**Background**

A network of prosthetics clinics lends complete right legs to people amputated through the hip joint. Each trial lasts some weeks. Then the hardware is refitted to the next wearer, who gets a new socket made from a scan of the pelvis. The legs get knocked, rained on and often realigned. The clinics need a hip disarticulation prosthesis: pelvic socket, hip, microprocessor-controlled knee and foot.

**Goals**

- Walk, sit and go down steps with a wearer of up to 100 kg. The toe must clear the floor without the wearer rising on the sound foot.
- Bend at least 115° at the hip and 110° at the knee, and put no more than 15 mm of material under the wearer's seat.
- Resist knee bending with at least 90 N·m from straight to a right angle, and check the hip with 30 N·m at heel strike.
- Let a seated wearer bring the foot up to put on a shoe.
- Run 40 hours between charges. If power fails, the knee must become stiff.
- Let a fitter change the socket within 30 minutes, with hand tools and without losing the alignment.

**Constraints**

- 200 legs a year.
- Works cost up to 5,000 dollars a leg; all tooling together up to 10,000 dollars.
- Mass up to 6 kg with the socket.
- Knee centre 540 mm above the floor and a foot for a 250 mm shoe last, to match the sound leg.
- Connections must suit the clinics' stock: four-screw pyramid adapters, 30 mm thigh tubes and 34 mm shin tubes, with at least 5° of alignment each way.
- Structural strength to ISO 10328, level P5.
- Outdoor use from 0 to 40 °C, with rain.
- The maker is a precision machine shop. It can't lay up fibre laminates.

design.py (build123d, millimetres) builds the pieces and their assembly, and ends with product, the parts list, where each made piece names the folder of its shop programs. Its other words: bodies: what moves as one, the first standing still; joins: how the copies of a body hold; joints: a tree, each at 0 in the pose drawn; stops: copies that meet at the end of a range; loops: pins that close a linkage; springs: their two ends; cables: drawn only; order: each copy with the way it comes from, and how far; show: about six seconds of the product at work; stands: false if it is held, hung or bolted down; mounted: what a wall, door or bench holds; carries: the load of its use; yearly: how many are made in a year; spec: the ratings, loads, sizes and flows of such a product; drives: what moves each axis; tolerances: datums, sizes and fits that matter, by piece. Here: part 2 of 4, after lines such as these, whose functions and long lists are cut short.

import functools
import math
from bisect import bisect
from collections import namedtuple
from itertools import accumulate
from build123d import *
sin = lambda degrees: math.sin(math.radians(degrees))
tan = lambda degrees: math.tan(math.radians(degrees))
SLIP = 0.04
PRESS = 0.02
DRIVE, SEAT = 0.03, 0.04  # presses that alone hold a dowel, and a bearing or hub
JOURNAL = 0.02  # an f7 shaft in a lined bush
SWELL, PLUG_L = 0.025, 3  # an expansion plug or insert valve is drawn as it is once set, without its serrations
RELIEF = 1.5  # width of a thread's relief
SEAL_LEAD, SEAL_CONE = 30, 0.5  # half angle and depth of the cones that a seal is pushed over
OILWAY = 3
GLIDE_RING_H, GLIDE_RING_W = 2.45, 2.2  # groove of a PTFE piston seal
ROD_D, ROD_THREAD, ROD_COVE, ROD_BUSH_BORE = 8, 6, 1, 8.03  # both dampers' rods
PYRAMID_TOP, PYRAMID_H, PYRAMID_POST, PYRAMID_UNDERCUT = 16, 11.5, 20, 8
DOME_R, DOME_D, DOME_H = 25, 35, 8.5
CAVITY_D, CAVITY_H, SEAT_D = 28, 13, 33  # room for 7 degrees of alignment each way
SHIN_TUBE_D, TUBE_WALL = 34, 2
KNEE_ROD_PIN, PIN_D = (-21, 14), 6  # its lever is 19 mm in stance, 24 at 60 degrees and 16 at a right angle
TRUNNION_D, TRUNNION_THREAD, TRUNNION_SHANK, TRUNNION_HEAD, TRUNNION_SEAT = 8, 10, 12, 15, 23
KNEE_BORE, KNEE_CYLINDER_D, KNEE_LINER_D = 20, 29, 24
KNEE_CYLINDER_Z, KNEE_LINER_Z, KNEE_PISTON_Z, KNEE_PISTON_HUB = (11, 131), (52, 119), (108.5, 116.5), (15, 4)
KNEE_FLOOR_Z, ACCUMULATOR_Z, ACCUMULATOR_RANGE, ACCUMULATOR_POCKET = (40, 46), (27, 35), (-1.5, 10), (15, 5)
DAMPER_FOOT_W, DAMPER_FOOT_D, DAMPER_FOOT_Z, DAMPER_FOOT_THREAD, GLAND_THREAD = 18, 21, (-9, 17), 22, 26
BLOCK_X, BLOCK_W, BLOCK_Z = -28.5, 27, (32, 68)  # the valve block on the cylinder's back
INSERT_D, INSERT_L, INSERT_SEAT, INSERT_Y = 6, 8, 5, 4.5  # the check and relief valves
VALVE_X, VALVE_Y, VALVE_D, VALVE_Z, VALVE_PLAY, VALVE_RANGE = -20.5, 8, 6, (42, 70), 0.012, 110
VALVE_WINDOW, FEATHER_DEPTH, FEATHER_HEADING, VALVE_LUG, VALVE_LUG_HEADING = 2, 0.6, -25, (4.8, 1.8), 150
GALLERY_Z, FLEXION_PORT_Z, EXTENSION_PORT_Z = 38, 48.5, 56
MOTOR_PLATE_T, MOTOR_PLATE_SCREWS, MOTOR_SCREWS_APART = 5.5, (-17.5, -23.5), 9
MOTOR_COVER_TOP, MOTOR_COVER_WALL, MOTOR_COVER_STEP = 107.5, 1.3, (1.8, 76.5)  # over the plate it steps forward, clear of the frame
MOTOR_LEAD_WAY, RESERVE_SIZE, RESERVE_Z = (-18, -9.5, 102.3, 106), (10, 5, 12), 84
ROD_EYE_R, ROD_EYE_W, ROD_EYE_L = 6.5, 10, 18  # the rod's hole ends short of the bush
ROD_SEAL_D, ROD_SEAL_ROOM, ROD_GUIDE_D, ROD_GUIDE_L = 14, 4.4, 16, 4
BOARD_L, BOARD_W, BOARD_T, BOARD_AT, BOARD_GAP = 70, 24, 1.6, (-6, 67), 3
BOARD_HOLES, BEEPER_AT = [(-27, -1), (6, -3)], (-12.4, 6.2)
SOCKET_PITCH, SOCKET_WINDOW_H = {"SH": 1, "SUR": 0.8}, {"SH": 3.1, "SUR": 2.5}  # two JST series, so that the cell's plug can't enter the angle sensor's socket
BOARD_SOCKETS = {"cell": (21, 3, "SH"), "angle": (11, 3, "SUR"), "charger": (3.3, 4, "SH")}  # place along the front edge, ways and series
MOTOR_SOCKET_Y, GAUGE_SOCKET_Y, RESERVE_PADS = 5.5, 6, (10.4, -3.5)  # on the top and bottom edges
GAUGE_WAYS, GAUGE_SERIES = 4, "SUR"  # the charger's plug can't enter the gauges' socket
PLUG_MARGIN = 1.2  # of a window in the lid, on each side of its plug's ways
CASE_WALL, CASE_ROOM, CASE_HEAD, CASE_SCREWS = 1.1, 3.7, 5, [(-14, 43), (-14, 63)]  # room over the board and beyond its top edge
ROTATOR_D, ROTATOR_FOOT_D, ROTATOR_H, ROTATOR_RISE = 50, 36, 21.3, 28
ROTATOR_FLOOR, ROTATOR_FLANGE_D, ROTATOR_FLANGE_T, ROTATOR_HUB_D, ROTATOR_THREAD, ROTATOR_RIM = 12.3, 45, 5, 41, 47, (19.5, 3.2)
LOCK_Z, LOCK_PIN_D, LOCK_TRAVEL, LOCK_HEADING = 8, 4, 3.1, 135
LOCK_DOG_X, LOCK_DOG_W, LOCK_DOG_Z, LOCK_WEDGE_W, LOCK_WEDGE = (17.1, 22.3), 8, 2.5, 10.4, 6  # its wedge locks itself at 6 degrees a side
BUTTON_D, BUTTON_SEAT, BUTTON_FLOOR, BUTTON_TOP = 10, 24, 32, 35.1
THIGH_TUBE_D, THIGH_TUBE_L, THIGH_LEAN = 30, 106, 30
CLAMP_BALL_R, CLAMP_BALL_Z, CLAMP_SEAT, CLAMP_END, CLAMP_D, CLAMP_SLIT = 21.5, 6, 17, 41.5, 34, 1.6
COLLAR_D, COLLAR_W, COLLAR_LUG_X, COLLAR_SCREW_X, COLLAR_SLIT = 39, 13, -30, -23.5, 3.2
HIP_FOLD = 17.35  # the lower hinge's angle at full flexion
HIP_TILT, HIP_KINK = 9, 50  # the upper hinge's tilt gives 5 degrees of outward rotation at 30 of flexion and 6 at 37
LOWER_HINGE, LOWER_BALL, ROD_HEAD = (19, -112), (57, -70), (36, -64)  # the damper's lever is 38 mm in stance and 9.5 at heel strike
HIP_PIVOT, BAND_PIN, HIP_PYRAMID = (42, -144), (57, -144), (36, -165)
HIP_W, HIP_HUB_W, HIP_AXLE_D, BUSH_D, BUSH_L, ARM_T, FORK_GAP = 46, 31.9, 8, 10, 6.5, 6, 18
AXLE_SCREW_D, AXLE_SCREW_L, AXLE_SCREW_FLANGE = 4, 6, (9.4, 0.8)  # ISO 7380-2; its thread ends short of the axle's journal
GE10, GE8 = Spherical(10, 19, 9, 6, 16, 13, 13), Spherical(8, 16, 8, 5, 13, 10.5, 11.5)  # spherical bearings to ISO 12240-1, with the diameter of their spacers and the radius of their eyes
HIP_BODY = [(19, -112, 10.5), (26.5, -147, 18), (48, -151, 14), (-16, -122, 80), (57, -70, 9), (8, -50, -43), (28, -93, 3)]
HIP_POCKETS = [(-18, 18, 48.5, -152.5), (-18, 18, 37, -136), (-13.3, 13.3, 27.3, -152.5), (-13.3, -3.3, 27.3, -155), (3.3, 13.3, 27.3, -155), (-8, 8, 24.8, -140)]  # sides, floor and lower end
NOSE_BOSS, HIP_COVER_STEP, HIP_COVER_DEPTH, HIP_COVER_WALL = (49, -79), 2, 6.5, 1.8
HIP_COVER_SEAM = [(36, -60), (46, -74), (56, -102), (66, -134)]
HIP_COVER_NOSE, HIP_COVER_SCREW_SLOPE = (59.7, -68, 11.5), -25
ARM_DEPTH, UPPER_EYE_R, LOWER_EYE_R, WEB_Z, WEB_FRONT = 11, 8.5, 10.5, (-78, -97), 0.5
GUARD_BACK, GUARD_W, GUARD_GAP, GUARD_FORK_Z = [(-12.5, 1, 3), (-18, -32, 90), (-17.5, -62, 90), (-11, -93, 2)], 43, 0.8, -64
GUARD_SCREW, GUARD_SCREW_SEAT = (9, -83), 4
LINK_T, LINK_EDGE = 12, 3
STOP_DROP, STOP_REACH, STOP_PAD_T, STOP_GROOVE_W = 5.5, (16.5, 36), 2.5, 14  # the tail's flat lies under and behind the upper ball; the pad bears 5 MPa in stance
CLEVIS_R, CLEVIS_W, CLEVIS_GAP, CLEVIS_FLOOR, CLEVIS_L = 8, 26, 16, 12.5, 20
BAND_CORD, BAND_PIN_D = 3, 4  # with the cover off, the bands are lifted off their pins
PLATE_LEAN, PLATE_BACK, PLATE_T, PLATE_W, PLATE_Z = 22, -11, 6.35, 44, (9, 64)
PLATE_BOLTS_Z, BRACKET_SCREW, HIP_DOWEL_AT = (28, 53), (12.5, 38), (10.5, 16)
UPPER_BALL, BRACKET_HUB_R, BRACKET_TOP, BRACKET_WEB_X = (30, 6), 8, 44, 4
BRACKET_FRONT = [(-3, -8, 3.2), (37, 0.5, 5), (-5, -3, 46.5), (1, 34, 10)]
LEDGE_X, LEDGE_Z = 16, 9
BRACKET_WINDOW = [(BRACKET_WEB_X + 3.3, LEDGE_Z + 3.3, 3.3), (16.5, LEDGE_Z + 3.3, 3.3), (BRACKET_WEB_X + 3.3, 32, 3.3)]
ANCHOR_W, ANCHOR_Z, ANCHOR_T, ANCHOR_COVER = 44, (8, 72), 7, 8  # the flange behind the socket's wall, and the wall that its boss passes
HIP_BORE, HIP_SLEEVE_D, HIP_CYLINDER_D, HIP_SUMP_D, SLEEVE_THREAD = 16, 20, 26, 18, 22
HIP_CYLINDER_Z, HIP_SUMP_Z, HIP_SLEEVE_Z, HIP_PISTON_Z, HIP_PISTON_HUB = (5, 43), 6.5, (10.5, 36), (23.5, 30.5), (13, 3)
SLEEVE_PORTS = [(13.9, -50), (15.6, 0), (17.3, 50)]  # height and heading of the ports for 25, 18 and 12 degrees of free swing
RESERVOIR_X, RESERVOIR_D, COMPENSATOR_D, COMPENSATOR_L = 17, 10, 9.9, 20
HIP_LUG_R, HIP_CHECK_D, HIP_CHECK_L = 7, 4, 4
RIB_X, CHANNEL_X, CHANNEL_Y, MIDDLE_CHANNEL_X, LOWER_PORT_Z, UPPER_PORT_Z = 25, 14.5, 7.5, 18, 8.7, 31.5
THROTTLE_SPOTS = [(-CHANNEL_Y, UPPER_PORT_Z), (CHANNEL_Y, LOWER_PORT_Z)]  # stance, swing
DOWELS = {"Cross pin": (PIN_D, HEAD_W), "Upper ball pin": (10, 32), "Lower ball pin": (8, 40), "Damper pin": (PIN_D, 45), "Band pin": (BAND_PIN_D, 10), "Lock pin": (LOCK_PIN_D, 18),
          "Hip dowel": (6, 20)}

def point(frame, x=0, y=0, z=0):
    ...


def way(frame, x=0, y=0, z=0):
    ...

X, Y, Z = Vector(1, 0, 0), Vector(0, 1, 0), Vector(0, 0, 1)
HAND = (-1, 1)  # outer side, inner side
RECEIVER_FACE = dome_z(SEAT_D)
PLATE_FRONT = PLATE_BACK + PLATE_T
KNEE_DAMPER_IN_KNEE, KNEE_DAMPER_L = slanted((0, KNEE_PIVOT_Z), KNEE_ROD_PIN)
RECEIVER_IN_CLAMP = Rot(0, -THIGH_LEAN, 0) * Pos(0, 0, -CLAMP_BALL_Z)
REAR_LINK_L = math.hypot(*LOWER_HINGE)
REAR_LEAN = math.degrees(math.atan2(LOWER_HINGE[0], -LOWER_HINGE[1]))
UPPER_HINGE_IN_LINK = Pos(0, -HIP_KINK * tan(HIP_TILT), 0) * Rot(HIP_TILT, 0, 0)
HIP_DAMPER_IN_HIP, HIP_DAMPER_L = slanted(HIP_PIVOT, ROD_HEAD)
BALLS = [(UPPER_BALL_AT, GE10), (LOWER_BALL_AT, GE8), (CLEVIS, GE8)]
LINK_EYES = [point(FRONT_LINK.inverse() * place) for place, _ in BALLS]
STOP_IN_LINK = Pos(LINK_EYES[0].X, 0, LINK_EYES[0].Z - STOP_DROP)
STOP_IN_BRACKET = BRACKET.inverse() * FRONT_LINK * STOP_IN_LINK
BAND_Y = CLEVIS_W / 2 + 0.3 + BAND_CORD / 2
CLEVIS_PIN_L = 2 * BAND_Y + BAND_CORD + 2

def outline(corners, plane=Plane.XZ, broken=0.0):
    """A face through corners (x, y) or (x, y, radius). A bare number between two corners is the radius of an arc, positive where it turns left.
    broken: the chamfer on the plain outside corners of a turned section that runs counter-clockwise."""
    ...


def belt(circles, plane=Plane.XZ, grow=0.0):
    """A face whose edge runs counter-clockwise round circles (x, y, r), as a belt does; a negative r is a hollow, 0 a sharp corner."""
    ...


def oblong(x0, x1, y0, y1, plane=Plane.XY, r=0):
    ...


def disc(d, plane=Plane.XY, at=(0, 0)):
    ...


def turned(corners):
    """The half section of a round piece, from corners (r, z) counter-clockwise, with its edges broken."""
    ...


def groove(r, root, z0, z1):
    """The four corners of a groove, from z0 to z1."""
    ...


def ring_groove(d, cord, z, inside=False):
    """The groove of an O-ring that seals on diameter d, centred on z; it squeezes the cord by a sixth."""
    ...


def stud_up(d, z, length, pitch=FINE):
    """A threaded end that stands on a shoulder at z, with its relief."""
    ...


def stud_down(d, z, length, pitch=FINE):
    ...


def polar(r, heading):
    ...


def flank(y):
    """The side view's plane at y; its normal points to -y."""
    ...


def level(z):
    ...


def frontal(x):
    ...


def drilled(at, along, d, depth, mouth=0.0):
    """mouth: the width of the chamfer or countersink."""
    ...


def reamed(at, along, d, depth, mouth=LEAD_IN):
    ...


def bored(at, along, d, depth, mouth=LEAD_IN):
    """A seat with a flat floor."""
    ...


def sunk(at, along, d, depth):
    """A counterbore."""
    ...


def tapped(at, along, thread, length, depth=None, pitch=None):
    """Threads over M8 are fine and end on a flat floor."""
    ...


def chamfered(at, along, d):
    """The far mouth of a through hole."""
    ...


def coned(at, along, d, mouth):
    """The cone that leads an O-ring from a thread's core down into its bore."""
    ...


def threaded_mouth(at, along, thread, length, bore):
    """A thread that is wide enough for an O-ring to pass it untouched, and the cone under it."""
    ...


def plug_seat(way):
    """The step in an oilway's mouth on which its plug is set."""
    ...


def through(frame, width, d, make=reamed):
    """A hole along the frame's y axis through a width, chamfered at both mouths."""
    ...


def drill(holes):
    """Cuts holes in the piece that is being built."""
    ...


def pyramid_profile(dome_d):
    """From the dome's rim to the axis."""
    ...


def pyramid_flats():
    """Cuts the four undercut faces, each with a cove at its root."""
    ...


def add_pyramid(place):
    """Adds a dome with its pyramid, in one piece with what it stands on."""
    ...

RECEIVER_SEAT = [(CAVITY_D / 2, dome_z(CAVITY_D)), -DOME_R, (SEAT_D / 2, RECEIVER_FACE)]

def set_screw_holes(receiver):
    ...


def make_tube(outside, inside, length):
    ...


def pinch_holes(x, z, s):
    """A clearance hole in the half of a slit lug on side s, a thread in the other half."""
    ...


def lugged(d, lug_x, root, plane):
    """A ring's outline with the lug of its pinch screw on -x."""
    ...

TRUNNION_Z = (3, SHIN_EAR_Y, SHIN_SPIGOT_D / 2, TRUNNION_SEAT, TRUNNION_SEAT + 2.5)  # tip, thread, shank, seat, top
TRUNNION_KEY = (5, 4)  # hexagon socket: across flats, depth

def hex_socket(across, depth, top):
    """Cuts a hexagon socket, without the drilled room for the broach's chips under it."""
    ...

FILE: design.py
def make_trunnion():
    (tip, thread, shank, seat, top), journal, fit = TRUNNION_Z, (TRUNNION_D - JOURNAL) / 2, (TRUNNION_SHANK - SLIP) / 2
    with BuildPart() as trunnion:
        revolve(turned([(0, tip), (journal, tip), (journal, thread), *stud_down(TRUNNION_THREAD, shank, shank - thread), (fit, shank), (fit, seat), (TRUNNION_HEAD / 2, seat), (TRUNNION_HEAD / 2, top), (0, top)]), Axis.Z)
        drill(TRUNNION_HOLES)
        hex_socket(*TRUNNION_KEY, top)
    return trunnion.part


TRUNNION_HOLES = [drilled((0, 0, TRUNNION_Z[-1]), -Z, TRUNNION_KEY[0], TRUNNION_KEY[1] + 1)]

# ---- Knee damper. Flexion drives oil from under the piston through the flexion valve into the gallery, and through a check valve round the liner to the rod side;
# extension drives it back through the extension valve and the check valve in the floor. Beside that, a relief valve opens at 220 bar.
# The spring under the piston helps the shin forward. The accumulator on the gallery takes the rod's volume and the oil's growth from -5 to 85 C.

KNEE_WAYS = [
    drilled((BLOCK_X, -VALVE_Y, FLEXION_PORT_Z), X, OILWAY, -BLOCK_X - 3), drilled((BLOCK_X, VALVE_Y, EXTENSION_PORT_Z), X, OILWAY, -BLOCK_X - 7),
    drilled((BLOCK_X, 0, GALLERY_Z), X, OILWAY, -BLOCK_X - 9), drilled((BLOCK_X, 0, EXTENSION_PORT_Z), X, OILWAY, -BLOCK_X - 11), drilled((VALVE_X, -BLOCK_W / 2, GALLERY_Z), Y, OILWAY, BLOCK_W / 2 + VALVE_Y)]
KNEE_CHECK_WAY = reamed((VALVE_X, 0, BLOCK_Z[0]), Z, INSERT_D, GALLERY_Z + 3 + INSERT_L - BLOCK_Z[0], 0)
FLOOR_SEATS = [reamed((0, s * INSERT_Y, KNEE_FLOOR_Z[1]), -Z, INSERT_D, INSERT_SEAT - 0.5, 0) for s in HAND]
GLAND_MOUTH = threaded_mouth((0, 0, KNEE_CYLINDER_Z[1]), -Z, GLAND_THREAD, 6, KNEE_LINER_D)
FOOT_MOUTH = threaded_mouth((0, 0, KNEE_CYLINDER_Z[0]), Z, DAMPER_FOOT_THREAD, 7.5, KNEE_BORE)
KNEE_CYLINDER_BORES = [bored((0, 0, KNEE_CYLINDER_Z[1]), -Z, KNEE_LINER_D, KNEE_CYLINDER_Z[1] - KNEE_LINER_Z[0], 0), sunk((0, 0, KNEE_LINER_Z[0]), -Z, KNEE_BORE, KNEE_LINER_Z[0] - KNEE_FLOOR_Z[1]), *GLAND_MOUTH,
                       bored((0, 0, KNEE_CYLINDER_Z[0]), Z, KNEE_BORE, KNEE_FLOOR_Z[0] - KNEE_CYLINDER_Z[0], 0), *FOOT_MOUTH]
KNEE_CYLINDER_HOLES = [
    *(drilled((h.at.X, h.at.Y, KNEE_FLOOR_Z[0]), Z, 4, 3) for h in FLOOR_SEATS), *FLOOR_SEATS,
    *(reamed((VALVE_X, s * VALVE_Y, BLOCK_Z[1]), -Z, VALVE_D, BLOCK_Z[1] - VALVE_Z[0] + 0.7) for s in HAND),
    *(drilled((VALVE_X, s * VALVE_Y, BLOCK_Z[1]), -Z, OILWAY, BLOCK_Z[1] - GALLERY_Z) for s in HAND),
    KNEE_CHECK_WAY, drilled(KNEE_CHECK_WAY.at, Z, OILWAY, EXTENSION_PORT_Z - BLOCK_Z[0]), *KNEE_WAYS, *map(plug_seat, [KNEE_CHECK_WAY, *KNEE_WAYS]),
    *(tapped((x, 0, BLOCK_Z[1]), -Z, 2.5, 6.8, 8) for x in MOTOR_PLATE_SCREWS),
    *(tapped((x, s * BLOCK_W / 2, z), -Y * s, 2.5, 5.6, 6.5) for s, (x, z) in zip((1, 1, -1), [*CASE_SCREWS, CASE_SCREWS[1]]))]


def make_knee_cylinder():
    side = BLOCK_W / 2
    root = -math.sqrt((KNEE_CYLINDER_D / 2 + 8.11) ** 2 - (side + 8.1) ** 2)
    with BuildPart() as cylinder:
        extrude(disc(KNEE_CYLINDER_D, level(KNEE_CYLINDER_Z[0])), KNEE_CYLINDER_Z[1] - KNEE_CYLINDER_Z[0])
        extrude(belt([(0, 0, KNEE_CYLINDER_D / 2), (root, side + 8.1, -8.1), (BLOCK_X + 2, side - 2, 2), (BLOCK_X + 2, 2 - side, 2), (root, -side - 8.1, -8.1)], level(BLOCK_Z[0])), BLOCK_Z[1] - BLOCK_Z[0])
        drill([*KNEE_CYLINDER_BORES, *KNEE_CYLINDER_HOLES])
    return cylinder.part


SEAL_CONE_L, LINER_LANDS = SEAL_CONE / tan(SEAL_LEAD), (KNEE_LINER_Z[0] + 2, KNEE_LINER_Z[1] - 1.5)
KNEE_LINER_HOLES = [drilled((*polar(KNEE_LINER_D / 2 + 0.5, a), KNEE_LINER_Z[1] - 2.8), polar(-1, a), 2, 4) for a in range(0, 360, 90)]


def make_knee_liner():
    (z0, z1), bore, r = KNEE_LINER_Z, KNEE_BORE / 2, (KNEE_LINER_D - SLIP) / 2
    with BuildPart() as liner:
        revolve(turned([(bore, z0), (r, z0), *groove(r, r - 0.5, *LINER_LANDS), (r, z1), (bore + SEAL_CONE, z1, 0), (bore, z1 - SEAL_CONE_L, 0)]), Axis.Z)
        drill(KNEE_LINER_HOLES)
    return liner.part


GLAND_RING_Z, ROD_SEAL_Z, GLAND_THREAD_Z = KNEE_LINER_Z[1] + 1.9, KNEE_LINER_Z[1] + ROD_GUIDE_L, KNEE_CYLINDER_Z[1] - 4.5
KNEE_GLAND_HOLES = [drilled((0, s * 10, KNEE_CYLINDER_Z[1]), -Z, 3, 2.5) for s in HAND]  # for a pin spanner

def make_knee_gland():
    """Its nose clamps the liner. The seal goes in from the oil side, and the guide after it."""
    z0, z1, r, rod = KNEE_LINER_Z[1], KNEE_CYLINDER_Z[1], (KNEE_LINER_D - SLIP) / 2, (ROD_D + 0.1) / 2
    seal, guide = ROD_SEAL_D / 2, ROD_GUIDE_D / 2
    with BuildPart() as gland:
        revolve(turned([(guide, z0), (r, z0), *ring_groove(KNEE_LINER_D - SLIP, 1.5, GLAND_RING_Z), (r, GLAND_THREAD_Z), (GLAND_THREAD / 2, GLAND_THREAD_Z), (GLAND_THREAD / 2, z1),
                        (rod, z1), (rod, ROD_SEAL_Z + ROD_SEAL_ROOM, 0), (seal, ROD_SEAL_Z + ROD_SEAL_ROOM), (seal, ROD_SEAL_Z), (guide, ROD_SEAL_Z)]), Axis.Z)
        drill(KNEE_GLAND_HOLES)
    return gland.part


def make_rod_guide():
    bore, r = ROD_BUSH_BORE / 2, (ROD_GUIDE_D + 0.05) / 2
    with BuildPart() as guide:
        revolve(turned([(bore, 0), (r, 0), (r, ROD_GUIDE_L), (bore, ROD_GUIDE_L)]), Axis.Z)
    return guide.part


ROD_R = (ROD_D - 0.01) / 2
ROD_CONE_L = (ROD_R - ROD_THREAD / 2) / tan(SEAL_LEAD)
COVE_W = 1.9 * ROD_COVE


def piston_holes(span, hub):
    """The rod's thread, the seat for its cone, and two holes for a pin spanner."""
    (z0, z1), (d, length) = span, hub
    return [tapped((0, 0, z1), -Z, ROD_THREAD, z1 - z0 + length + 2, z1 - z0 + length + 3.5), coned((0, 0, z1), -Z, ROD_THREAD - 0.2, ROD_R - ROD_THREAD / 2 + 0.1),
            *(drilled((0, s * (d + ROD_THREAD) / 4, z0 - length), Z, 2, 2.2) for s in HAND)]


def piston(bore, span, hub):
    """Its seal is a PTFE ring, which has little drag and can run over ports."""
    (z0, z1), (d, length), r = span, hub, (bore - SLIP) / 2
    with BuildPart() as part:
        revolve(turned([(0, z0 - length), (d / 2, z0 - length), (d / 2, z0), (r, z0), *groove(r, bore / 2 - GLIDE_RING_H, (z0 + z1 - GLIDE_RING_W) / 2, (z0 + z1 + GLIDE_RING_W) / 2), (r, z1), (0, z1)]), Axis.Z)
        drill(piston_holes(span, hub))
    return part.part


def make_knee_piston():
    return piston(KNEE_BORE, KNEE_PISTON_Z, KNEE_PISTON_HUB)


ACCUMULATOR_RING_Z = ACCUMULATOR_Z[1] - 2.5


def make_accumulator_piston():
    """Its skirt meets the damper's foot, and its crown the cylinder's floor."""
    (z0, z1), (pocket, depth), r, crown = ACCUMULATOR_Z, ACCUMULATOR_POCKET, (KNEE_BORE - SLIP) / 2, KNEE_FLOOR_Z[0] + ACCUMULATOR_RANGE[0]
    with BuildPart() as part:
        revolve(turned([(0, z0 + depth), (pocket / 2, z0 + depth), (pocket / 2, z0), (r, z0), *ring_groove(2 * r, 1.5, ACCUMULATOR_RING_Z), (r, z1), (2.3, z1), (2.3, crown), (0, crown)]), Axis.Z)
    return part.part


def cove(z):
    """A round thread relief that starts at z."""
    return [(ROD_THREAD / 2, z, 0), -ROD_COVE, (ROD_THREAD / 2, z + COVE_W, 0)]


def rod_end(span, hub):
    """The piston's end of a rod. Its cone leads the seal on and seats in the piston, which is screwed on last."""
    tip = span[0] - hub[1]
    return [(0, tip), (ROD_THREAD / 2, tip), *cove(span[1] - ROD_CONE_L - COVE_W), (ROD_R, span[1], 0)]


KNEE_ROD_TOP, KNEE_ROD_STUD = KNEE_DAMPER_L - ROD_EYE_L, 7.5


def make_knee_rod():
    with BuildPart() as rod:
        revolve(turned([*rod_end(KNEE_PISTON_Z, KNEE_PISTON_HUB), (ROD_R, KNEE_ROD_TOP, 0), *cove(KNEE_ROD_TOP), (ROD_THREAD / 2, KNEE_ROD_TOP + KNEE_ROD_STUD), (0, KNEE_ROD_TOP + KNEE_ROD_STUD)]), Axis.Z)
    return rod.part


ROD_EYE_HOLES = [*through(Location(), ROD_EYE_W, PIN_D + 2), tapped((0, 0, -ROD_EYE_L), Z, ROD_THREAD, 9, 11)]


def make_rod_eye():
    with BuildPart() as eye:
        extrude(belt([(0, 0, ROD_EYE_R), (-4, 1 - ROD_EYE_L, 1), (4, 1 - ROD_EYE_L, 1)]), ROD_EYE_W / 2, both=True)
        drill(ROD_EYE_HOLES)
    return eye.part


DAMPER_FOOT_HOLES = [drilled((0, 0, KNEE_CYLINDER_Z[0]), -Z, 3, 22), *through(Location(), DAMPER_FOOT_W, BUSH_D)]  # the first vents the accumulator
DAMPER_FOOT_COLLAR = KNEE_CYLINDER_Z[0] - 1.5


def make_damper_foot():
    (z0, z1), seat, r, pocket = DAMPER_FOOT_Z, KNEE_CYLINDER_Z[0], KNEE_CYLINDER_D / 2, ACCUMULATOR_POCKET[0] / 2
    with BuildPart() as foot:
        revolve(turned([(0, z0), (DAMPER_FOOT_D / 2, z0, 4), (r, DAMPER_FOOT_COLLAR - 2), (r, seat), *stud_up(DAMPER_FOOT_THREAD, seat, z1 - seat), (pocket, z1), (pocket, seat), (0, seat)]), Axis.Z)
        for s in HAND:
            extrude(oblong(-20, 20, z0, DAMPER_FOOT_COLLAR, flank(s * DAMPER_FOOT_W / 2)), 10, dir=Y * s, mode=Mode.SUBTRACT)
        drill(DAMPER_FOOT_HOLES)
    return foot.part


VALVE_R, VALVE_NECK_R, VALVE_PORTS = (VALVE_D - VALVE_PLAY) / 2, VALVE_D / 2 - 0.2, (FLEXION_PORT_Z, EXTENSION_PORT_Z)
VALVE_RING_Z, VALVE_LUG_Z, VALVE_SLOT_Z, VALVE_SLOT = EXTENSION_PORT_Z + 5, BLOCK_Z[1] + 0.05, BLOCK_Z[1] - 4.8, (-1.005, 1.505)  # the slot takes the motor's 3 mm D shaft
VALVE_DRIVE = Rot(0, 0, VALVE_LUG_HEADING - 90)
VALVE_HOLES = [drilled((0, 0, VALVE_Z[0]), Z, OILWAY, EXTENSION_PORT_Z - VALVE_Z[0] + 0.5), *(drilled((VALVE_D / 2 + 0.5, 0, z - 0.6), -X, VALVE_WINDOW, VALVE_D + 1) for z in VALVE_PORTS)]
FEATHERS = [(FEATHER_HEADING + side, z - 0.1) for z in VALVE_PORTS for side in (0, 180)]


def valve_head(plane=Plane.XY):
    """The spool's top, with the lug that the motor homes on."""
    reach, half = VALVE_LUG[0], VALVE_LUG[1] / 2
    root = math.sqrt((VALVE_NECK_R + 0.91) ** 2 - (half + 0.9) ** 2)
    return VALVE_DRIVE * belt([(0, 0, VALVE_NECK_R), (half + 0.9, root, -0.9), (half, reach, 0), (-half, reach, 0), (-half - 0.9, root, -0.9)], plane)


def make_knee_valve():
    """A hollow rotary spool; the lower pair of windows serves as flexion valve, the upper as extension valve. A ring groove over each pair takes the port's pressure to the far side,
    so that the spool is balanced. The windows meter the swing and shut at 48 degrees; the vee grooves that trail them meter the stance and shut at 92."""
    r, root = VALVE_R, VALVE_R - FEATHER_DEPTH
    with BuildPart() as valve:
        revolve(turned([(0, VALVE_Z[0]), (r, VALVE_Z[0]), *(c for z in VALVE_PORTS for c in groove(r, root, z + 0.9, z + 2.4)), *ring_groove(2 * r, 1, VALVE_RING_Z),
                        *groove(r, VALVE_NECK_R, VALVE_LUG_Z - RELIEF, VALVE_LUG_Z)[:3], (0, VALVE_LUG_Z)]), Axis.Z)
        extrude(valve_head(level(VALVE_LUG_Z)), VALVE_Z[1] - VALVE_LUG_Z)
        drill(VALVE_HOLES)
        for heading, z in FEATHERS:
            extrude(Rot(0, 0, heading) * outline([(root, z), (root + 1, z - 1), (root + 1, z)]), r, both=True, mode=Mode.SUBTRACT)
        extrude(VALVE_DRIVE * oblong(-5, 5, *VALVE_SLOT, level(VALVE_SLOT_Z)), 10, mode=Mode.SUBTRACT)
    return valve.part


VALVES_IN_DAMPER = [Pos(VALVE_X, s * VALVE_Y, 0) * Rot(0, 0, 90 - 90 * s) for s in HAND]
MOTOR_SCREWS = [(VALVE_X + a * MOTOR_SCREWS_APART / 2, s * VALVE_Y) for s in HAND for a in HAND]
MOTOR_SCREW_SEAT, LUG_POCKET_H = MOTOR_PLATE_T - 1.4, VALVE_Z[1] - BLOCK_Z[1] + 0.1
MOTOR_PLATE_HOLES = [*(drilled((VALVE_X, s * VALVE_Y, 0), Z, 4.2, MOTOR_PLATE_T + 1) for s in HAND), *(drilled((x, 0, 0), Z, 2.7, MOTOR_PLATE_T + 1) for x in MOTOR_PLATE_SCREWS),
                     *(drilled((x, y, 0), Z, 1.8, MOTOR_PLATE_T + 1) for x, y in MOTOR_SCREWS), *(sunk((x, y, 0), Z, 3.2, MOTOR_SCREW_SEAT) for x, y in MOTOR_SCREWS)]


def lug_pocket():
    """The room that a spool's lug swings in; its two ends are the valve's stops, open and shut."""
    reach, half = VALVE_LUG[0] + 0.2, VALVE_LUG[1] / 2
    ends = [(*polar(reach, VALVE_LUG_HEADING + turn), half) for turn in (0, VALVE_RANGE)]
    return belt([ends[0], (0, 0, reach + half - 0.05), ends[1], (0, 0, half)], Plane.XY) + disc(VALVE_D + 1.6)


def make_motor_plate():
    with BuildPart() as plate:
        extrude(oblong(BLOCK_X, -11, -BLOCK_W / 2, BLOCK_W / 2, r=2), MOTOR_PLATE_T)
        extrude(disc(KNEE_CYLINDER_D + 0.4), MOTOR_PLATE_T, mode=Mode.SUBTRACT)
        for place in VALVES_IN_DAMPER:
            extrude(place * lug_pocket(), LUG_POCKET_H, mode=Mode.SUBTRACT)
        drill(MOTOR_PLATE_HOLES)
    return plate.part


def make_motor_cover():
    wall, (screw_x, screw_z), (step, ledge) = MOTOR_COVER_WALL, CASE_SCREWS[1], MOTOR_COVER_STEP
    back, side = BLOCK_X - 0.2, BLOCK_W / 2 + 0.1
    with BuildPart() as cover:
        for grow, mode in ((wall, Mode.ADD), (0, Mode.SUBTRACT)):
            with BuildPart(mode=mode) as hood:
                extrude(oblong(back + step - grow, 10, -side - grow, side + grow, level(BLOCK_Z[1]), 1.2 + grow), MOTOR_COVER_TOP - wall + grow - BLOCK_Z[1])
                fillet(hood.edges().group_by(Axis.Z)[-1], 1 + grow)
                extrude(oblong(back - grow, 10, -side - grow, side + grow, level(BLOCK_Z[1]), 1.2 + grow), ledge - wall + grow - BLOCK_Z[1])
        extrude(disc(KNEE_CYLINDER_D + 0.4), MOTOR_COVER_TOP, mode=Mode.SUBTRACT)
        extrude(oblong(-8, 15, -20, 20), MOTOR_COVER_TOP, mode=Mode.SUBTRACT)
        extrude(oblong(screw_x - 4.5, screw_x + 4.5, screw_z - 4, BLOCK_Z[1], flank(-BLOCK_W / 2)), wall + 0.1)  # tab for its screw
        extrude(oblong(*MOTOR_LEAD_WAY, flank(side - 3), 1.5), -5, mode=Mode.SUBTRACT)
        drill([drilled((screw_x, -side - wall, screw_z), Y, 2.8, 2)])
    return cover.part


def make_knee_board():
    with BuildPart() as board:
        extrude(oblong(-BOARD_L / 2, BOARD_L / 2, -BOARD_W / 2, BOARD_W / 2), BOARD_T)
        drill([drilled((x, y, 0), Z, 2.7, BOARD_T + 1) for x, y in BOARD_HOLES])
    return board.part


CASE_FLOOR, CASE_SCREW_SEAT = -0.4, 1.2 - BOARD_GAP
CASE_SCREWS_ON_BOARD = [(z - BOARD_AT[1], x - BOARD_AT[0]) for x, z in CASE_SCREWS]


def case_outline(z, grow=0.0):
    """The room round the board, in the board's own axes."""
    play = 0.3 + grow
    return oblong(-BOARD_L / 2 - play, BOARD_L / 2 + CASE_HEAD + play, -BOARD_W / 2 - play, BOARD_W / 2 + play, level(z), 0.5 + grow)


def make_board_tray():
    """Two pegs locate the board. The motors' leads come in through its floor, from under the motor cover."""
    (x0, x1, z0, z1), (first, second) = MOTOR_LEAD_WAY, CASE_SCREWS_ON_BOARD
    with BuildPart() as tray:
        extrude(case_outline(CASE_FLOOR - CASE_WALL, CASE_WALL), CASE_WALL - CASE_FLOOR + BOARD_T)
        extrude(case_outline(CASE_FLOOR), BOARD_T - CASE_FLOOR, mode=Mode.SUBTRACT)
        extrude(oblong(first[0] - 8, second[0] + 4.5, first[1] - 4.5, first[1] + 4.5, level(-BOARD_GAP), 2), BOARD_GAP + CASE_FLOOR - 0.5)  # the foot that lies on the valve block
        for hole in BOARD_HOLES:
            extrude(disc(5, level(CASE_FLOOR), hole), -CASE_FLOOR)
            extrude(disc(2.4, level(0), hole), BOARD_T - 0.2)
        extrude(oblong(z0 - BOARD_AT[1], z1 - BOARD_AT[1], x0 - BOARD_AT[0], x1 - BOARD_AT[0], level(0), 1.5), -BOARD_GAP, mode=Mode.SUBTRACT)
        drill([sunk((*at, CASE_FLOOR), -Z, d, CASE_FLOOR - z) for at in CASE_SCREWS_ON_BOARD for d, z in ((5.2, CASE_SCREW_SEAT), (2.8, -BOARD_GAP))])
    return tray.part


def make_board_lid():
    """Two posts hold the board down. Only the plugs at the front and the bottom pass its walls."""
    with BuildPart() as lid:
        extrude(case_outline(BOARD_T, CASE_WALL), CASE_ROOM + CASE_WALL)
        fillet(lid.edges().group_by(Axis.Z)[-1], 1.5)
        extrude(case_outline(BOARD_T), CASE_ROOM, mode=Mode.SUBTRACT)
        for hole in BOARD_HOLES:
            extrude(disc(4.5, level(BOARD_T), hole), CASE_ROOM)
        for x, ways, series in BOARD_SOCKETS.values():
            half = ways * SOCKET_PITCH[series] / 2 + PLUG_MARGIN
            extrude(oblong(x - half, x + half, BOARD_W / 2, BOARD_W, level(BOARD_T)), SOCKET_WINDOW_H[series], mode=Mode.SUBTRACT)
        half = GAUGE_WAYS * SOCKET_PITCH[GAUGE_SERIES] / 2 + PLUG_MARGIN
        extrude(oblong(-BOARD_L, -BOARD_L / 2, GAUGE_SOCKET_Y - half, GAUGE_SOCKET_Y + half, level(BOARD_T)), SOCKET_WINDOW_H[GAUGE_SERIES], mode=Mode.SUBTRACT)
        extrude(disc(3, level(BOARD_T), BEEPER_AT), CASE_ROOM + CASE_WALL, mode=Mode.SUBTRACT)  # the beeper's vent, without its stick-on membrane
    return lid.part


# ---- Rotator. A spring drives the dog's wedge into a notch of the top's rim, without play; pressing the button moves it into the free room inside the rim, short of the pyramid's.

ROTATOR_NUT_Z = ROTATOR_FLOOR + ROTATOR_FLANGE_T + 0.05
ROTATOR_BASE_HOLES = [*set_screw_holes(Rot(0, 0, -LOCK_HEADING)), sunk((ROTATOR_D / 2, 0, LOCK_Z), -X, BUTTON_D + 0.2, ROTATOR_D / 2 - BUTTON_SEAT), drilled((BUTTON_SEAT, 0, LOCK_Z), -X, LOCK_PIN_D + 0.3, 3)]


def lock_slot(plane=Plane.XY):
    return oblong(CAVITY_D / 2 - 4, LOCK_DOG_X[1], -LOCK_DOG_W / 2, LOCK_DOG_W / 2, plane, 2.1)


def make_rotator_base():
    r, thread, flange = ROTATOR_D / 2, ROTATOR_THREAD / 2, ROTATOR_FLANGE_D / 2
    with BuildPart() as base:
        revolve(turned([(ROTATOR_FOOT_D / 2, RECEIVER_FACE, 0), (r, RECEIVER_FACE + 6, 10), (r, ROTATOR_H), (thread, ROTATOR_H, 0), (thread, ROTATOR_NUT_Z + 1.1, 0), (thread + 0.1, ROTATOR_NUT_Z + 1.1, 0), (thread + 0.1, ROTATOR_NUT_Z),
                        (flange, ROTATOR_NUT_Z, 0), (flange, ROTATOR_FLOOR), (CAVITY_D / 2, ROTATOR_FLOOR), *RECEIVER_SEAT]), Axis.Z)
        drill(ROTATOR_BASE_HOLES)
        extrude(lock_slot(level(ROTATOR_FLOOR)), LOCK_DOG_Z - ROTATOR_FLOOR, mode=Mode.SUBTRACT)
    return base.part


ROTATOR_TOP_Z = ROTATOR_FLOOR - ROTATOR_RISE
ROTATOR_HOLLOW = (26, 9)


def wedge_y(x):
    return LOCK_WEDGE_W / 2 - (x - LOCK_DOG_X[0]) * tan(LOCK_WEDGE)


def lock_notch(plane=Plane.XY):
    near, far = LOCK_DOG_X[0] - 2, LOCK_DOG_X[1] + 4
    return Rot(0, 0, LOCK_HEADING) * outline([(near, -wedge_y(near)), (far, -wedge_y(far)), (far, wedge_y(far)), (near, wedge_y(near))], plane)


def make_rotator_top():
    z0, (rim, rim_h), (hollow, depth), flange, hub, face = ROTATOR_TOP_Z, ROTATOR_RIM, ROTATOR_HOLLOW, (ROTATOR_FLANGE_D - SLIP) / 2, ROTATOR_HUB_D / 2, ROTATOR_H - ROTATOR_RISE
    with BuildPart() as top:
        revolve(turned([(0, z0 + depth), (hollow / 2, z0 + depth, 2), (hollow / 2, z0 + rim_h), (rim, z0 + rim_h), (rim, z0, 0), (flange, z0), (flange, z0 + ROTATOR_FLANGE_T), (hub, z0 + ROTATOR_FLANGE_T),
                        (hub, face), (DOME_D / 2, face), *pyramid_profile(DOME_D)]), Axis.Z)
        pyramid_flats()
        extrude(lock_notch(level(z0)), rim_h, mode=Mode.SUBTRACT)
    return top.part


ROTATOR_NUT_HOLES = [drilled((s * (ROTATOR_HUB_D + ROTATOR_THREAD - 1) / 4, 0, ROTATOR_H), -Z, 1.5, 2) for s in HAND]  # for a pin spanner


def make_rotator_nut():
    bore = (ROTATOR_HUB_D + 2 * SLIP) / 2
    with BuildPart() as nut:
        revolve(turned([(bore, ROTATOR_NUT_Z), (ROTATOR_THREAD / 2, ROTATOR_NUT_Z), (ROTATOR_THREAD / 2, ROTATOR_H), (bore, ROTATOR_H)]), Axis.Z)
        drill(ROTATOR_NUT_HOLES)
    return nut.part


LOCK_DOG_HOLES = [reamed((LOCK_DOG_X[1], 0, LOCK_Z), -X, LOCK_PIN_D - DRIVE, LOCK_DOG_X[1] - LOCK_DOG_X[0] + 1, 0)]
LOCK_WEDGE_Z = (ROTATOR_FLOOR + 0.1, ROTATOR_FLOOR + ROTATOR_RIM[1] - 0.1)


def make_lock_dog():
    """Its shank slides in the base's slot."""
    (back, front), half, nose = LOCK_DOG_X, (LOCK_DOG_W - SLIP) / 2, ROTATOR_RIM[0] - 0.3
    corner = front - 0.6
    with BuildPart() as dog:
        extrude(outline([(back, -half), (front - 0.2, -half, 2), (front - 0.2, half, 2), (back, half)], level(LOCK_DOG_Z + 0.05)), LOCK_WEDGE_Z[0] - LOCK_DOG_Z - 0.05)
        extrude(outline([(back, -wedge_y(back)), (corner, -wedge_y(corner)), nose, (corner, wedge_y(corner)), (back, wedge_y(back))], level(LOCK_WEDGE_Z[0])), LOCK_WEDGE_Z[1] - LOCK_WEDGE_Z[0])
        drill(LOCK_DOG_HOLES)
    return dog.part


def make_lock_button():
    """z is the distance from the rotator's axis."""
    skirt, r, bore = BUTTON_SEAT + LOCK_TRAVEL, BUTTON_D / 2, (LOCK_PIN_D - DRIVE) / 2
    with BuildPart() as button:
        revolve(turned([(r - 0.9, skirt, 0), (r, skirt, 0), (r, BUTTON_TOP, 1.5), (bore, BUTTON_TOP, 0), (bore, BUTTON_FLOOR, 0), (r - 0.9, BUTTON_FLOOR)]), Axis.Z)
    return button.part


# ---- Thigh

TUBE_CLAMP_HOLES = set_screw_holes(RECEIVER_IN_CLAMP)
CLAMP_SLIT_Z = CLAMP_SEAT + 4


def tube_clamp_profile():
    """A ball with the tube's socket on it; z is the tube's axis."""
    back, r, bore = -18.5, CLAMP_D / 2 - SLIP / 2, (THIGH_TUBE_D + SLIP) / 2
    on_ball = lambda z: math.sqrt(CLAMP_BALL_R**2 - z * z)
    return [(0, back), (on_ball(back), back), CLAMP_BALL_R, (r, on_ball(r)), (r, CLAMP_END), (bore, CLAMP_END), (bore, CLAMP_SEAT), (9, CLAMP_SEAT, 0), (9, 4), (0, 4)]


def receiver_hollow():
    return [(0, -20), (30, -20), (30, RECEIVER_FACE), RECEIVER_SEAT[2], DOME_R, RECEIVER_SEAT[0], (CAVITY_D / 2, CAVITY_H), (0, CAVITY_H)]


def make_tube_clamp():
    with BuildPart() as clamp:
        revolve(turned(tube_clamp_profile()), Axis.Z)
        revolve(RECEIVER_IN_CLAMP * outline(receiver_hollow()), Axis(point(RECEIVER_IN_CLAMP), way(RECEIVER_IN_CLAMP, z=1)), mode=Mode.SUBTRACT)
        drill(TUBE_CLAMP_HOLES)
        extrude(belt([(0, CLAMP_SLIT_Z, CLAMP_SLIT / 2), (0, CLAMP_END + 5, CLAMP_SLIT / 2)], Plane.YZ), -CLAMP_D, mode=Mode.SUBTRACT)
    return clamp.part


COLLAR_HOLES = [bored((0, 0, COLLAR_W / 2), -Z, CLAMP_D, COLLAR_W + 1), chamfered((0, 0, -COLLAR_W / 2), Z, CLAMP_D), *pinch_holes(COLLAR_SCREW_X, 0, -1)]


def make_clamp_collar():
    with BuildPart() as collar:
        extrude(lugged(COLLAR_D, COLLAR_LUG_X, 3.3, Plane.XY), COLLAR_W / 2, both=True)
        fillet([e for f in collar.faces().filter_by(Axis.Z) for e in f.edges()], 1)
        extrude(belt([(COLLAR_SCREW_X + 0.5, 0, COLLAR_W / 2 + 0.01), (COLLAR_D, 0, COLLAR_W)]), COLLAR_D, both=True, mode=Mode.INTERSECT)
        drill(COLLAR_HOLES)
        extrude(oblong(COLLAR_LUG_X - 1, 0, -COLLAR_SLIT / 2, COLLAR_SLIT / 2), COLLAR_W, both=True, mode=Mode.SUBTRACT)
    return collar.part


def make_thigh_tube():
    return make_tube(THIGH_TUBE_D, THIGH_TUBE_D - 2 * TUBE_WALL, THIGH_TUBE_L)


# ---- Hip

spot = lambda x, z: Pos(x, 0, z)
ARM_TAPER = 45  # length over which the rear link narrows from its lower eye
HIP_COVER_SCREW = spot(*HIP_BODY[2][:2]) * Rot(0, 90 - HIP_COVER_SCREW_SLOPE, 0) * Pos(0, 0, HIP_BODY[2][2])
HIP_NOSE_W = HIP_W - 2 * HIP_COVER_STEP
HIP_BODY_HOLES = [drilled((LOWER_HINGE[0], -HIP_HUB_W / 2, LOWER_HINGE[1]), Y, HIP_AXLE_D + 0.5, HIP_HUB_W + 1), *(reamed((LOWER_HINGE[0], s * HIP_HUB_W / 2, LOWER_HINGE[1]), -Y * s, BUSH_D, BUSH_L + 0.6) for s in HAND),
                  *through(spot(*LOWER_BALL), HIP_NOSE_W, GE8.spacer - DRIVE), *through(spot(*HIP_PIVOT), HIP_W, PIN_D - DRIVE), *through(spot(*BAND_PIN), HIP_W, BAND_PIN_D - DRIVE),
                  tapped(point(HIP_COVER_SCREW), way(HIP_COVER_SCREW, z=-1), 3, 7)]
HIP_BODY_EDGE, PLINTH_W = 2, DOME_D + 0.6
HIP_PYRAMID_IN_BODY = spot(*HIP_PYRAMID) * Rot(0, 180, 0) * Pos(0, 0, DOME_H)


def plinth_corners():
    """The body's side view, with the boss that its pyramid is cut from."""
    (x, z), half = HIP_PYRAMID, PLINTH_W / 2
    hollow = lambda cx, cz, r, at: (at, cz - math.sqrt((r + 4.95) ** 2 - (at - cx) ** 2), -4.9)
    tip = z - DOME_H - PYRAMID_H
    return [*HIP_BODY[:2], hollow(*HIP_BODY[1], x - half - 4.9), (x - half, tip, 0), (x + half, tip, 0), hollow(*HIP_BODY[2], x + half + 4.9), *HIP_BODY[2:]]


def arm_recess(plane):
    """The room that the rear link's arms swing in; its front wall stops them at full flexion."""
    swung = spot(*LOWER_HINGE) * Rot(0, HIP_FOLD - REAR_LEAN, 0)
    stop = point(swung, ARM_DEPTH / 2, 0, ARM_TAPER)
    x, z = LOWER_HINGE
    return belt([(x - 0.4, z - 0.2, LOWER_EYE_R + 0.4), (stop.X, stop.Z, 0), (-5, stop.Z, 0), (-5, z - LOWER_EYE_R - 2, 0)], plane)


def cover_zone(plane, margin=0.0):
    return outline([*((x + margin, z) for x, z in HIP_COVER_SEAM), (90, HIP_COVER_SEAM[-1][1]), (90, -40), (HIP_COVER_SEAM[0][0], -40)], plane)


def rod_room():
    return oblong(10, NOSE_BOSS[0], *HIP_POCKETS[0][:2], level(NOSE_BOSS[1] - 21), 4.9)


def make_hip_body():
    with BuildPart() as part:
        extrude(belt(HIP_BODY), HIP_W / 2, both=True)
        fillet([e for f in part.faces().filter_by(Axis.Y) for e in f.edges()], HIP_BODY_EDGE)
        extrude(belt(plinth_corners()) & oblong(0, 80, HIP_PYRAMID[1], HIP_PYRAMID[1] + 8, Plane.XZ), PLINTH_W / 2, both=True)
        add_pyramid(HIP_PYRAMID_IN_BODY)
        for s in HAND:
            extrude(arm_recess(flank(s * HIP_HUB_W / 2)), 10, dir=Y * s, mode=Mode.SUBTRACT)
            extrude(cover_zone(flank(s * HIP_NOSE_W / 2)), 5, dir=Y * s, mode=Mode.SUBTRACT)
        for y0, y1, floor, end in HIP_POCKETS:
            extrude(oblong(y0, y1, end, NOSE_BOSS[1], frontal(floor), 4.9), 50, mode=Mode.SUBTRACT)
        extrude(oblong(-FORK_GAP / 2, FORK_GAP / 2, NOSE_BOSS[1] - 5, -40, frontal(NOSE_BOSS[0] - 5)), 50, mode=Mode.SUBTRACT)
        extrude(rod_room(), 50, mode=Mode.SUBTRACT)
        drill(HIP_BODY_HOLES)
    return part.part


def hip_cover_solid(wall):
    with BuildPart() as solid:
        extrude(belt([*((x, z, r + HIP_COVER_DEPTH) for x, z, r in HIP_BODY[1:4]), HIP_COVER_NOSE, (30, -90, 10)], grow=-wall), HIP_W / 2 - wall, both=True)
        fillet([e for f in solid.faces().filter_by(Axis.Y) for e in f.edges()], HIP_COVER_DEPTH - wall)
    return solid.part


def make_hip_cover():
    toe = HIP_BODY[2]
    with BuildPart() as cover:
        add(hip_cover_solid(0))
        add(hip_cover_solid(HIP_COVER_WALL), mode=Mode.SUBTRACT)
        extrude(belt([*HIP_BODY[:5], (HIP_BODY[0][0], *HIP_BODY[4][1:])], grow=0.2), HIP_W / 2 - HIP_COVER_STEP + 0.2, both=True, mode=Mode.SUBTRACT)
        extrude(belt(HIP_BODY, grow=0.2) - cover_zone(Plane.XZ, 0.2), HIP_W, both=True, mode=Mode.SUBTRACT)
        extrude(HIP_COVER_SCREW * disc(9), HIP_COVER_DEPTH - 1)
        extrude(outline([(0, -40), (0, -180), (toe[0] + 18, -180), (toe[0] + 16, toe[1] - 15), (toe[0] + 4, toe[1] - 6), (HIP_COVER_SEAM[1][0], -100), HIP_COVER_SEAM[1], (HIP_COVER_NOSE[0] - 4, -55), (HIP_COVER_NOSE[0] - 4, -40)]), HIP_W, both=True, mode=Mode.SUBTRACT)
        extrude(oblong(40, HIP_COVER_NOSE[0] + 4, -FORK_GAP / 2, FORK_GAP / 2, level(LOWER_BALL[1]), 3), 20, mode=Mode.SUBTRACT)
        drill([drilled(point(HIP_DAMPER_IN_HIP, 40, *at), way(HIP_DAMPER_IN_HIP, -1), 4.5, 40 - RIB_X) for at in THROTTLE_SPOTS])  # to reach the throttles
        drill([sunk(point(HIP_COVER_SCREW, z=10), way(HIP_COVER_SCREW, z=-1), d, depth) for d, depth in ((6.2, 8), (3.4, 11))])
    return cover.part


def link_rail(y, top=14, foot=-REAR_LINK_L - 15):
    """A line along the rear link, y from its middle, seen from the front: from the foot up to the kink, then tilted."""
    tip = point(UPPER_HINGE_IN_LINK, y=y, z=top)
    return [(y, foot), (y, y * tan(HIP_TILT / 2) - HIP_KINK), (tip.Y, tip.Z)]


def link_gap(plane, floor):
    """The gap between the upper arms, down to floor."""
    (a, _, b), (c, _, d) = link_rail(HIP_W / 2 - ARM_T, 20), link_rail(ARM_T - HIP_W / 2, 20)
    kinks = [link_rail(s * (HIP_W / 2 - ARM_T))[1] for s in HAND]
    return outline([(c[0], floor, 5), (a[0], floor, 5), (*kinks[1], 10), b, d, (*kinks[0], 10)], plane)

REAR_LINK_HOLES = [*through(Pos(0, 0, -REAR_LINK_L), HIP_W, HIP_AXLE_D - JOURNAL - PRESS), *through(UPPER_HINGE_IN_LINK, HIP_W, HIP_AXLE_D - JOURNAL - PRESS),
                   *(tapped((-ARM_DEPTH / 2, s * GUARD_SCREW[0], GUARD_SCREW[1]), X, 3, 7.5) for s in HAND)]


def arm_outline(s, plane=Plane.XZ):
    """The side of one arm; the tilt sets the outer eye lower than the inner one."""
    eye, half, low = s * (HIP_W - ARM_T) / 2 * sin(HIP_TILT), ARM_DEPTH / 2, -REAR_LINK_L
    drop = math.sqrt((UPPER_EYE_R + 6.55) ** 2 - (half + 6.5) ** 2)
    return belt([(0, eye, UPPER_EYE_R), (-half - 6.5, eye - drop, -6.5), (-half - 6.5, low + 25, -6.5), (1.5 - LOWER_EYE_R, low + 16, 1.5), (0, low, LOWER_EYE_R),
                 (half + 20, low + ARM_TAPER + 1.1, -20), (half + 6.5, eye - drop, -6.5)], plane)


def make_rear_link():
    gap = HIP_W / 2 - ARM_T
    with BuildPart() as link:
        for s in HAND:
            extrude(arm_outline(s), HIP_W, dir=Y * s)
        inner, outer = link_rail(HIP_W / 2), link_rail(-HIP_W / 2)
        extrude(outline([inner[0], (*inner[1], 20), inner[2], outer[2], (*outer[1], 20), outer[0]], Plane.YZ), 20, both=True, mode=Mode.INTERSECT)
        extrude(link_gap(Plane.YZ, WEB_Z[0]), 20, both=True, mode=Mode.SUBTRACT)
        extrude(oblong(-gap, gap, -REAR_LINK_L - 20, WEB_Z[1], Plane.YZ, 5), 20, both=True, mode=Mode.SUBTRACT)
        extrude(oblong(-gap, gap, WEB_Z[1] - 10, WEB_Z[0] + 5, frontal(WEB_FRONT)), 20, mode=Mode.SUBTRACT)
        drill(REAR_LINK_HOLES)
    return link.part


def make_link_guard():
    face = -ARM_DEPTH / 2
    with BuildPart() as guard:
        inner, outer = link_rail(GUARD_W / 2), link_rail(-GUARD_W / 2)
        extrude(outline([(face, GUARD_BACK[0][1] - 3), *GUARD_BACK, (face, GUARD_BACK[-1][1] + 2)]), HIP_W, both=True)
        extrude(outline([inner[0], (*inner[1], 20), inner[2], outer[2], (*outer[1], 20), outer[0]], Plane.YZ), 20, both=True, mode=Mode.INTERSECT)
        extrude(link_gap(Plane.YZ, GUARD_FORK_Z), 20, both=True, mode=Mode.SUBTRACT)
        for s in HAND:
            extrude(Pos(-GUARD_GAP, 0, 0) * arm_outline(s), HIP_W, dir=Y * s, mode=Mode.SUBTRACT)
        extrude(oblong(-15, 15, GUARD_BACK[-1][1] + 4, WEB_Z[0] - 0.5, frontal(face), 2), -1)  # it bears on the web only
        drill([sunk((-25, s * GUARD_SCREW[0], GUARD_SCREW[1]), X, d, 25 + x) for s in HAND for d, x in ((6.2, face - GUARD_SCREW_SEAT), (3.4, 0))])
    return guard.part


FRONT_LINK_HOLES = [h for eye, (_, bearing) in zip(LINK_EYES, BALLS) for mouth in [(eye.X, -LINK_T / 2, eye.Z)]
                    for h in (bored(mouth, Y, bearing.outside - SEAT, (LINK_T + bearing.ring) / 2 + eye.Y), drilled(mouth, Y, bearing.outside - 1.5, LINK_T + 1))]


def front_link_outline():
    """Its tail stands higher by the radius of its edges, and is then cut flat."""
    (x, _, z), _, (lug_x, _, lug_z) = LINK_EYES
    top = z - STOP_DROP + LINK_EDGE
    return [(0, 0, GE8.eye), (34, 50.5, -49), (x, z, GE10.eye), (x - GE10.eye - 3.4, top + 3.3, -3.3), (x - STOP_REACH[1] + 3.5, top - 4.5, 4.5), (x - 14, z - 23, -8), (lug_x - 16, lug_z + 15.5, -10),
            (lug_x, lug_z, GE8.eye), (lug_x + 7.7, lug_z - 12.8, -3.3)]


def stop_flat():
    """What is cut from the tail, so that it meets the stop pad with its whole width."""
    return STOP_IN_LINK * oblong(-STOP_REACH[1] - 10, -GE10.eye - 0.4, 0, 12, Plane.XZ, 3.25)


def make_front_link():
    with BuildPart() as link:
        extrude(belt(front_link_outline()), LINK_T / 2, both=True)
        fillet([e for f in link.faces().filter_by(Axis.Y) for e in f.edges()], LINK_EDGE)
        extrude(stop_flat(), LINK_T, both=True, mode=Mode.SUBTRACT)
        drill(FRONT_LINK_HOLES)
    return link.part


HIP_DOWEL_D, HIP_DOWEL_L = DOWELS["Hip dowel"]
HIP_DOWELS = [(s * HIP_DOWEL_AT[0], HIP_DOWEL_AT[1]) for s in HAND]
BRACKET_HOLES = [*through(Location(), HIP_HUB_W, BUSH_D), *through(spot(*UPPER_BALL), HIP_HUB_W, GE10.spacer - DRIVE), drilled((PLATE_FRONT, 0, PLATE_BOLTS_Z[0]), X, 8.4, BRACKET_WEB_X - PLATE_FRONT + 1),
                 *(tapped((PLATE_FRONT, s * BRACKET_SCREW[0], BRACKET_SCREW[1]), X, 4, 8.5, 10) for s in HAND), *(reamed((PLATE_FRONT, *at), X, HIP_DOWEL_D + SLIP / 2, BRACKET_WEB_X - PLATE_FRONT + 1) for at in HIP_DOWELS)]
BRACKET_EDGE = 2


def bracket_outline():
    hollow = math.sqrt((BRACKET_HUB_R + 5.05) ** 2 - (5 - PLATE_FRONT) ** 2)
    return [(0, 0, BRACKET_HUB_R), *BRACKET_FRONT, (PLATE_FRONT + 2.5, BRACKET_TOP - 2.5, 2.5), (PLATE_FRONT - 5, hollow, -5)]


def stop_groove():
    """The pad's seat under the hub, square to the front link's tail."""
    return STOP_IN_BRACKET * oblong(-STOP_REACH[1] - 15, 0, -STOP_GROOVE_W / 2, STOP_GROOVE_W / 2, level(STOP_PAD_T))


def make_hip_bracket():
    """The hip's upper part: it carries the tilted hinge and the upper ball, and the front link swings between its cheeks."""
    gap = FORK_GAP / 2
    with BuildPart() as bracket:
        extrude(belt(bracket_outline()), HIP_HUB_W / 2, both=True)
        fillet([e for f in bracket.faces().filter_by(Axis.Y) for e in f.edges()], BRACKET_EDGE)
        extrude(belt(BRACKET_WINDOW), HIP_W, both=True, mode=Mode.SUBTRACT)
        extrude(oblong(-gap, gap, LEDGE_Z, 60, frontal(BRACKET_WEB_X), 4.9), 50, mode=Mode.SUBTRACT)
        extrude(oblong(-gap, gap, -20, 60, frontal(LEDGE_X)), 50, mode=Mode.SUBTRACT)
        extrude(stop_groove(), -15, mode=Mode.SUBTRACT)
        drill(BRACKET_HOLES)
    return bracket.part


def make_stop_pad():
    with BuildPart() as pad:
        extrude(oblong(-STOP_REACH[1], -STOP_REACH[0], -LINK_T / 2, LINK_T / 2, r=1), STOP_PAD_T)
    return pad.part


CONNECTION_PLATE_HOLES = [*(drilled((0, z, PLATE_T), -Z, 8.4, PLATE_T + 1) for z in PLATE_BOLTS_Z), *(drilled((s * BRACKET_SCREW[0], BRACKET_SCREW[1], 0), Z, 4.3, PLATE_T + 1, 2.35) for s in HAND),
                          *(reamed((*at, PLATE_T), -Z, HIP_DOWEL_D - DRIVE, PLATE_T + 1) for at in HIP_DOWELS)]
ANCHOR_H = ANCHOR_T + ANCHOR_COVER
ANCHOR_PLATE_HOLES = [*(tapped((0, z, 0), -Z, 8, ANCHOR_H + 2.5, ANCHOR_H + 4.5) for z in PLATE_BOLTS_Z), *(reamed((*at, 0), -Z, HIP_DOWEL_D + SLIP / 2, HIP_DOWEL_L / 2 - 1) for at in HIP_DOWELS)]
PLATE_IN_BRACKET = Plane.YZ.location


def connection_outline():
    return outline([(-PLATE_W / 2, PLATE_Z[0], 3), (PLATE_W / 2, PLATE_Z[0], 3), (PLATE_W / 2, PLATE_Z[1], 12), (-PLATE_W / 2, PLATE_Z[1], 12)], Plane.XY)


def make_connection_plate():
    with BuildPart() as plate:
        extrude(connection_outline(), PLATE_T)
        drill(CONNECTION_PLATE_HOLES)
    return plate.part


def anchor_outline(plane, play=0.0):
    return oblong(-ANCHOR_W / 2 - play, ANCHOR_W / 2 + play, ANCHOR_Z[0] - play, ANCHOR_Z[1] + play, plane, 12 + play)


def anchor_boss(plane, play=0.0):
    return belt([*((*at, 5.2) for at in HIP_DOWELS), (0, PLATE_BOLTS_Z[1], 8)], plane, grow=play)


def make_anchor_plate():
    """Its boss passes the socket's wall, so that the hip's bolts clamp metal only."""
    with BuildPart() as plate:
        extrude(anchor_outline(level(-ANCHOR_H)), ANCHOR_T)
        extrude(anchor_boss(Plane.XY), -ANCHOR_COVER)
        drill(ANCHOR_PLATE_HOLES)
    return plate.part


HIP_AXLE_L = HIP_W + 0.1
HIP_AXLE_HOLES = [tapped((0, 0, s * HIP_AXLE_L / 2), -Z * s, AXLE_SCREW_D, AXLE_SCREW_L + 1.1) for s in HAND]


def make_hip_axle():
    r, half = (HIP_AXLE_D - JOURNAL) / 2, HIP_AXLE_L / 2
    with BuildPart() as axle:
        revolve(turned([(0, -half), (r, -half), (r, half), (0, half)]), Axis.Z)
        drill(HIP_AXLE_HOLES)
    return axle.part


def spacer(bearing, fork):
    """It is pressed in through a fork's cheek until it meets the ball, and then takes the pin; z is the distance from the ball's centre."""
    bore, r, z0, z1 = (bearing.bore - PRESS) / 2, (bearing.spacer + SEAT - DRIVE) / 2, bearing.width / 2, fork / 2
    with BuildPart() as part:
        revolve(turned([(bore, z0), (r, z0), (r, z1), (bore, z1)]), Axis.Z)
    return part.part


def make_ball_spacer():
    return spacer(GE10, HIP_HUB_W)


def make_nose_spacer():
    return spacer(GE8, HIP_NOSE_W)


def make_clevis_spacer():
    return spacer(GE8, CLEVIS_W)


def make_clevis_pin():
    """Its grooves carry the swing bands."""
    r, half, near, far = GE8.bore / 2, CLEVIS_PIN_L / 2, BAND_Y - BAND_CORD / 2, BAND_Y + BAND_CORD / 2
    with BuildPart() as pin:
        revolve(turned([(0, -half), (r, -half), *groove(r, BAND_PIN_D / 2, -far, -near), *groove(r, BAND_PIN_D / 2, near, far), (r, half), (0, half)]), Axis.Z)
    return pin.part


# ---- Hip damper. The two side channels and the reservoir between them stay at low pressure; a foam cell in the reservoir takes the rod's volume.
# Flexion: oil leaves freely by the sleeve's port and rises through the middle channel's check valve to the rod side. Once the piston has covered that port, it must pass the
# swing throttle, and rises through the inner channel's check valve. Extension: it passes the stance throttle into the outer channel, and a check valve lets it into the sump.
# The damper is filled under vacuum through a throttle's bore.

HIP_TOP, FREE_SWING_Z = HIP_CYLINDER_Z[1], SLEEVE_PORTS[1][0]
HIP_CHANNELS = [drilled((x, y, HIP_TOP), -Z, OILWAY, HIP_TOP - z) for x, y, z in ((CHANNEL_X, -CHANNEL_Y, 2), (MIDDLE_CHANNEL_X, 0, FREE_SWING_Z), (CHANNEL_X, CHANNEL_Y, 2))]
SUMP_WAY = drilled((RIB_X, -CHANNEL_Y, LOWER_PORT_Z), -X, OILWAY, RIB_X - 3)
ROD_SIDE_WAYS = [drilled((RIB_X, y, UPPER_PORT_Z), -X, OILWAY, RIB_X - x) for y, x in ((0, 8), (CHANNEL_Y, 3))]
HIP_CHECK_SEATS = [reamed(way.at, way.along, HIP_CHECK_D, crossing + 2 + HIP_CHECK_L, 0)  # each lies just past the way that crosses it
                   for way, crossing in ((SUMP_WAY, RIB_X - CHANNEL_X), *((channel, HIP_TOP - UPPER_PORT_Z + 1) for channel in HIP_CHANNELS[1:]))]
FREE_SWING_WAY = drilled((RIB_X, 0, FREE_SWING_Z), -X, 6, RIB_X - 8.5)
RESERVOIR = sunk((RESERVOIR_X, -HIP_CYLINDER_D / 2, 0), Y, RESERVOIR_D, PLUG_L + COMPENSATOR_L + 0.6)
HIP_PLUGGED = [HIP_CHANNELS[0], *ROD_SIDE_WAYS, *HIP_CHECK_SEATS, FREE_SWING_WAY, RESERVOIR]
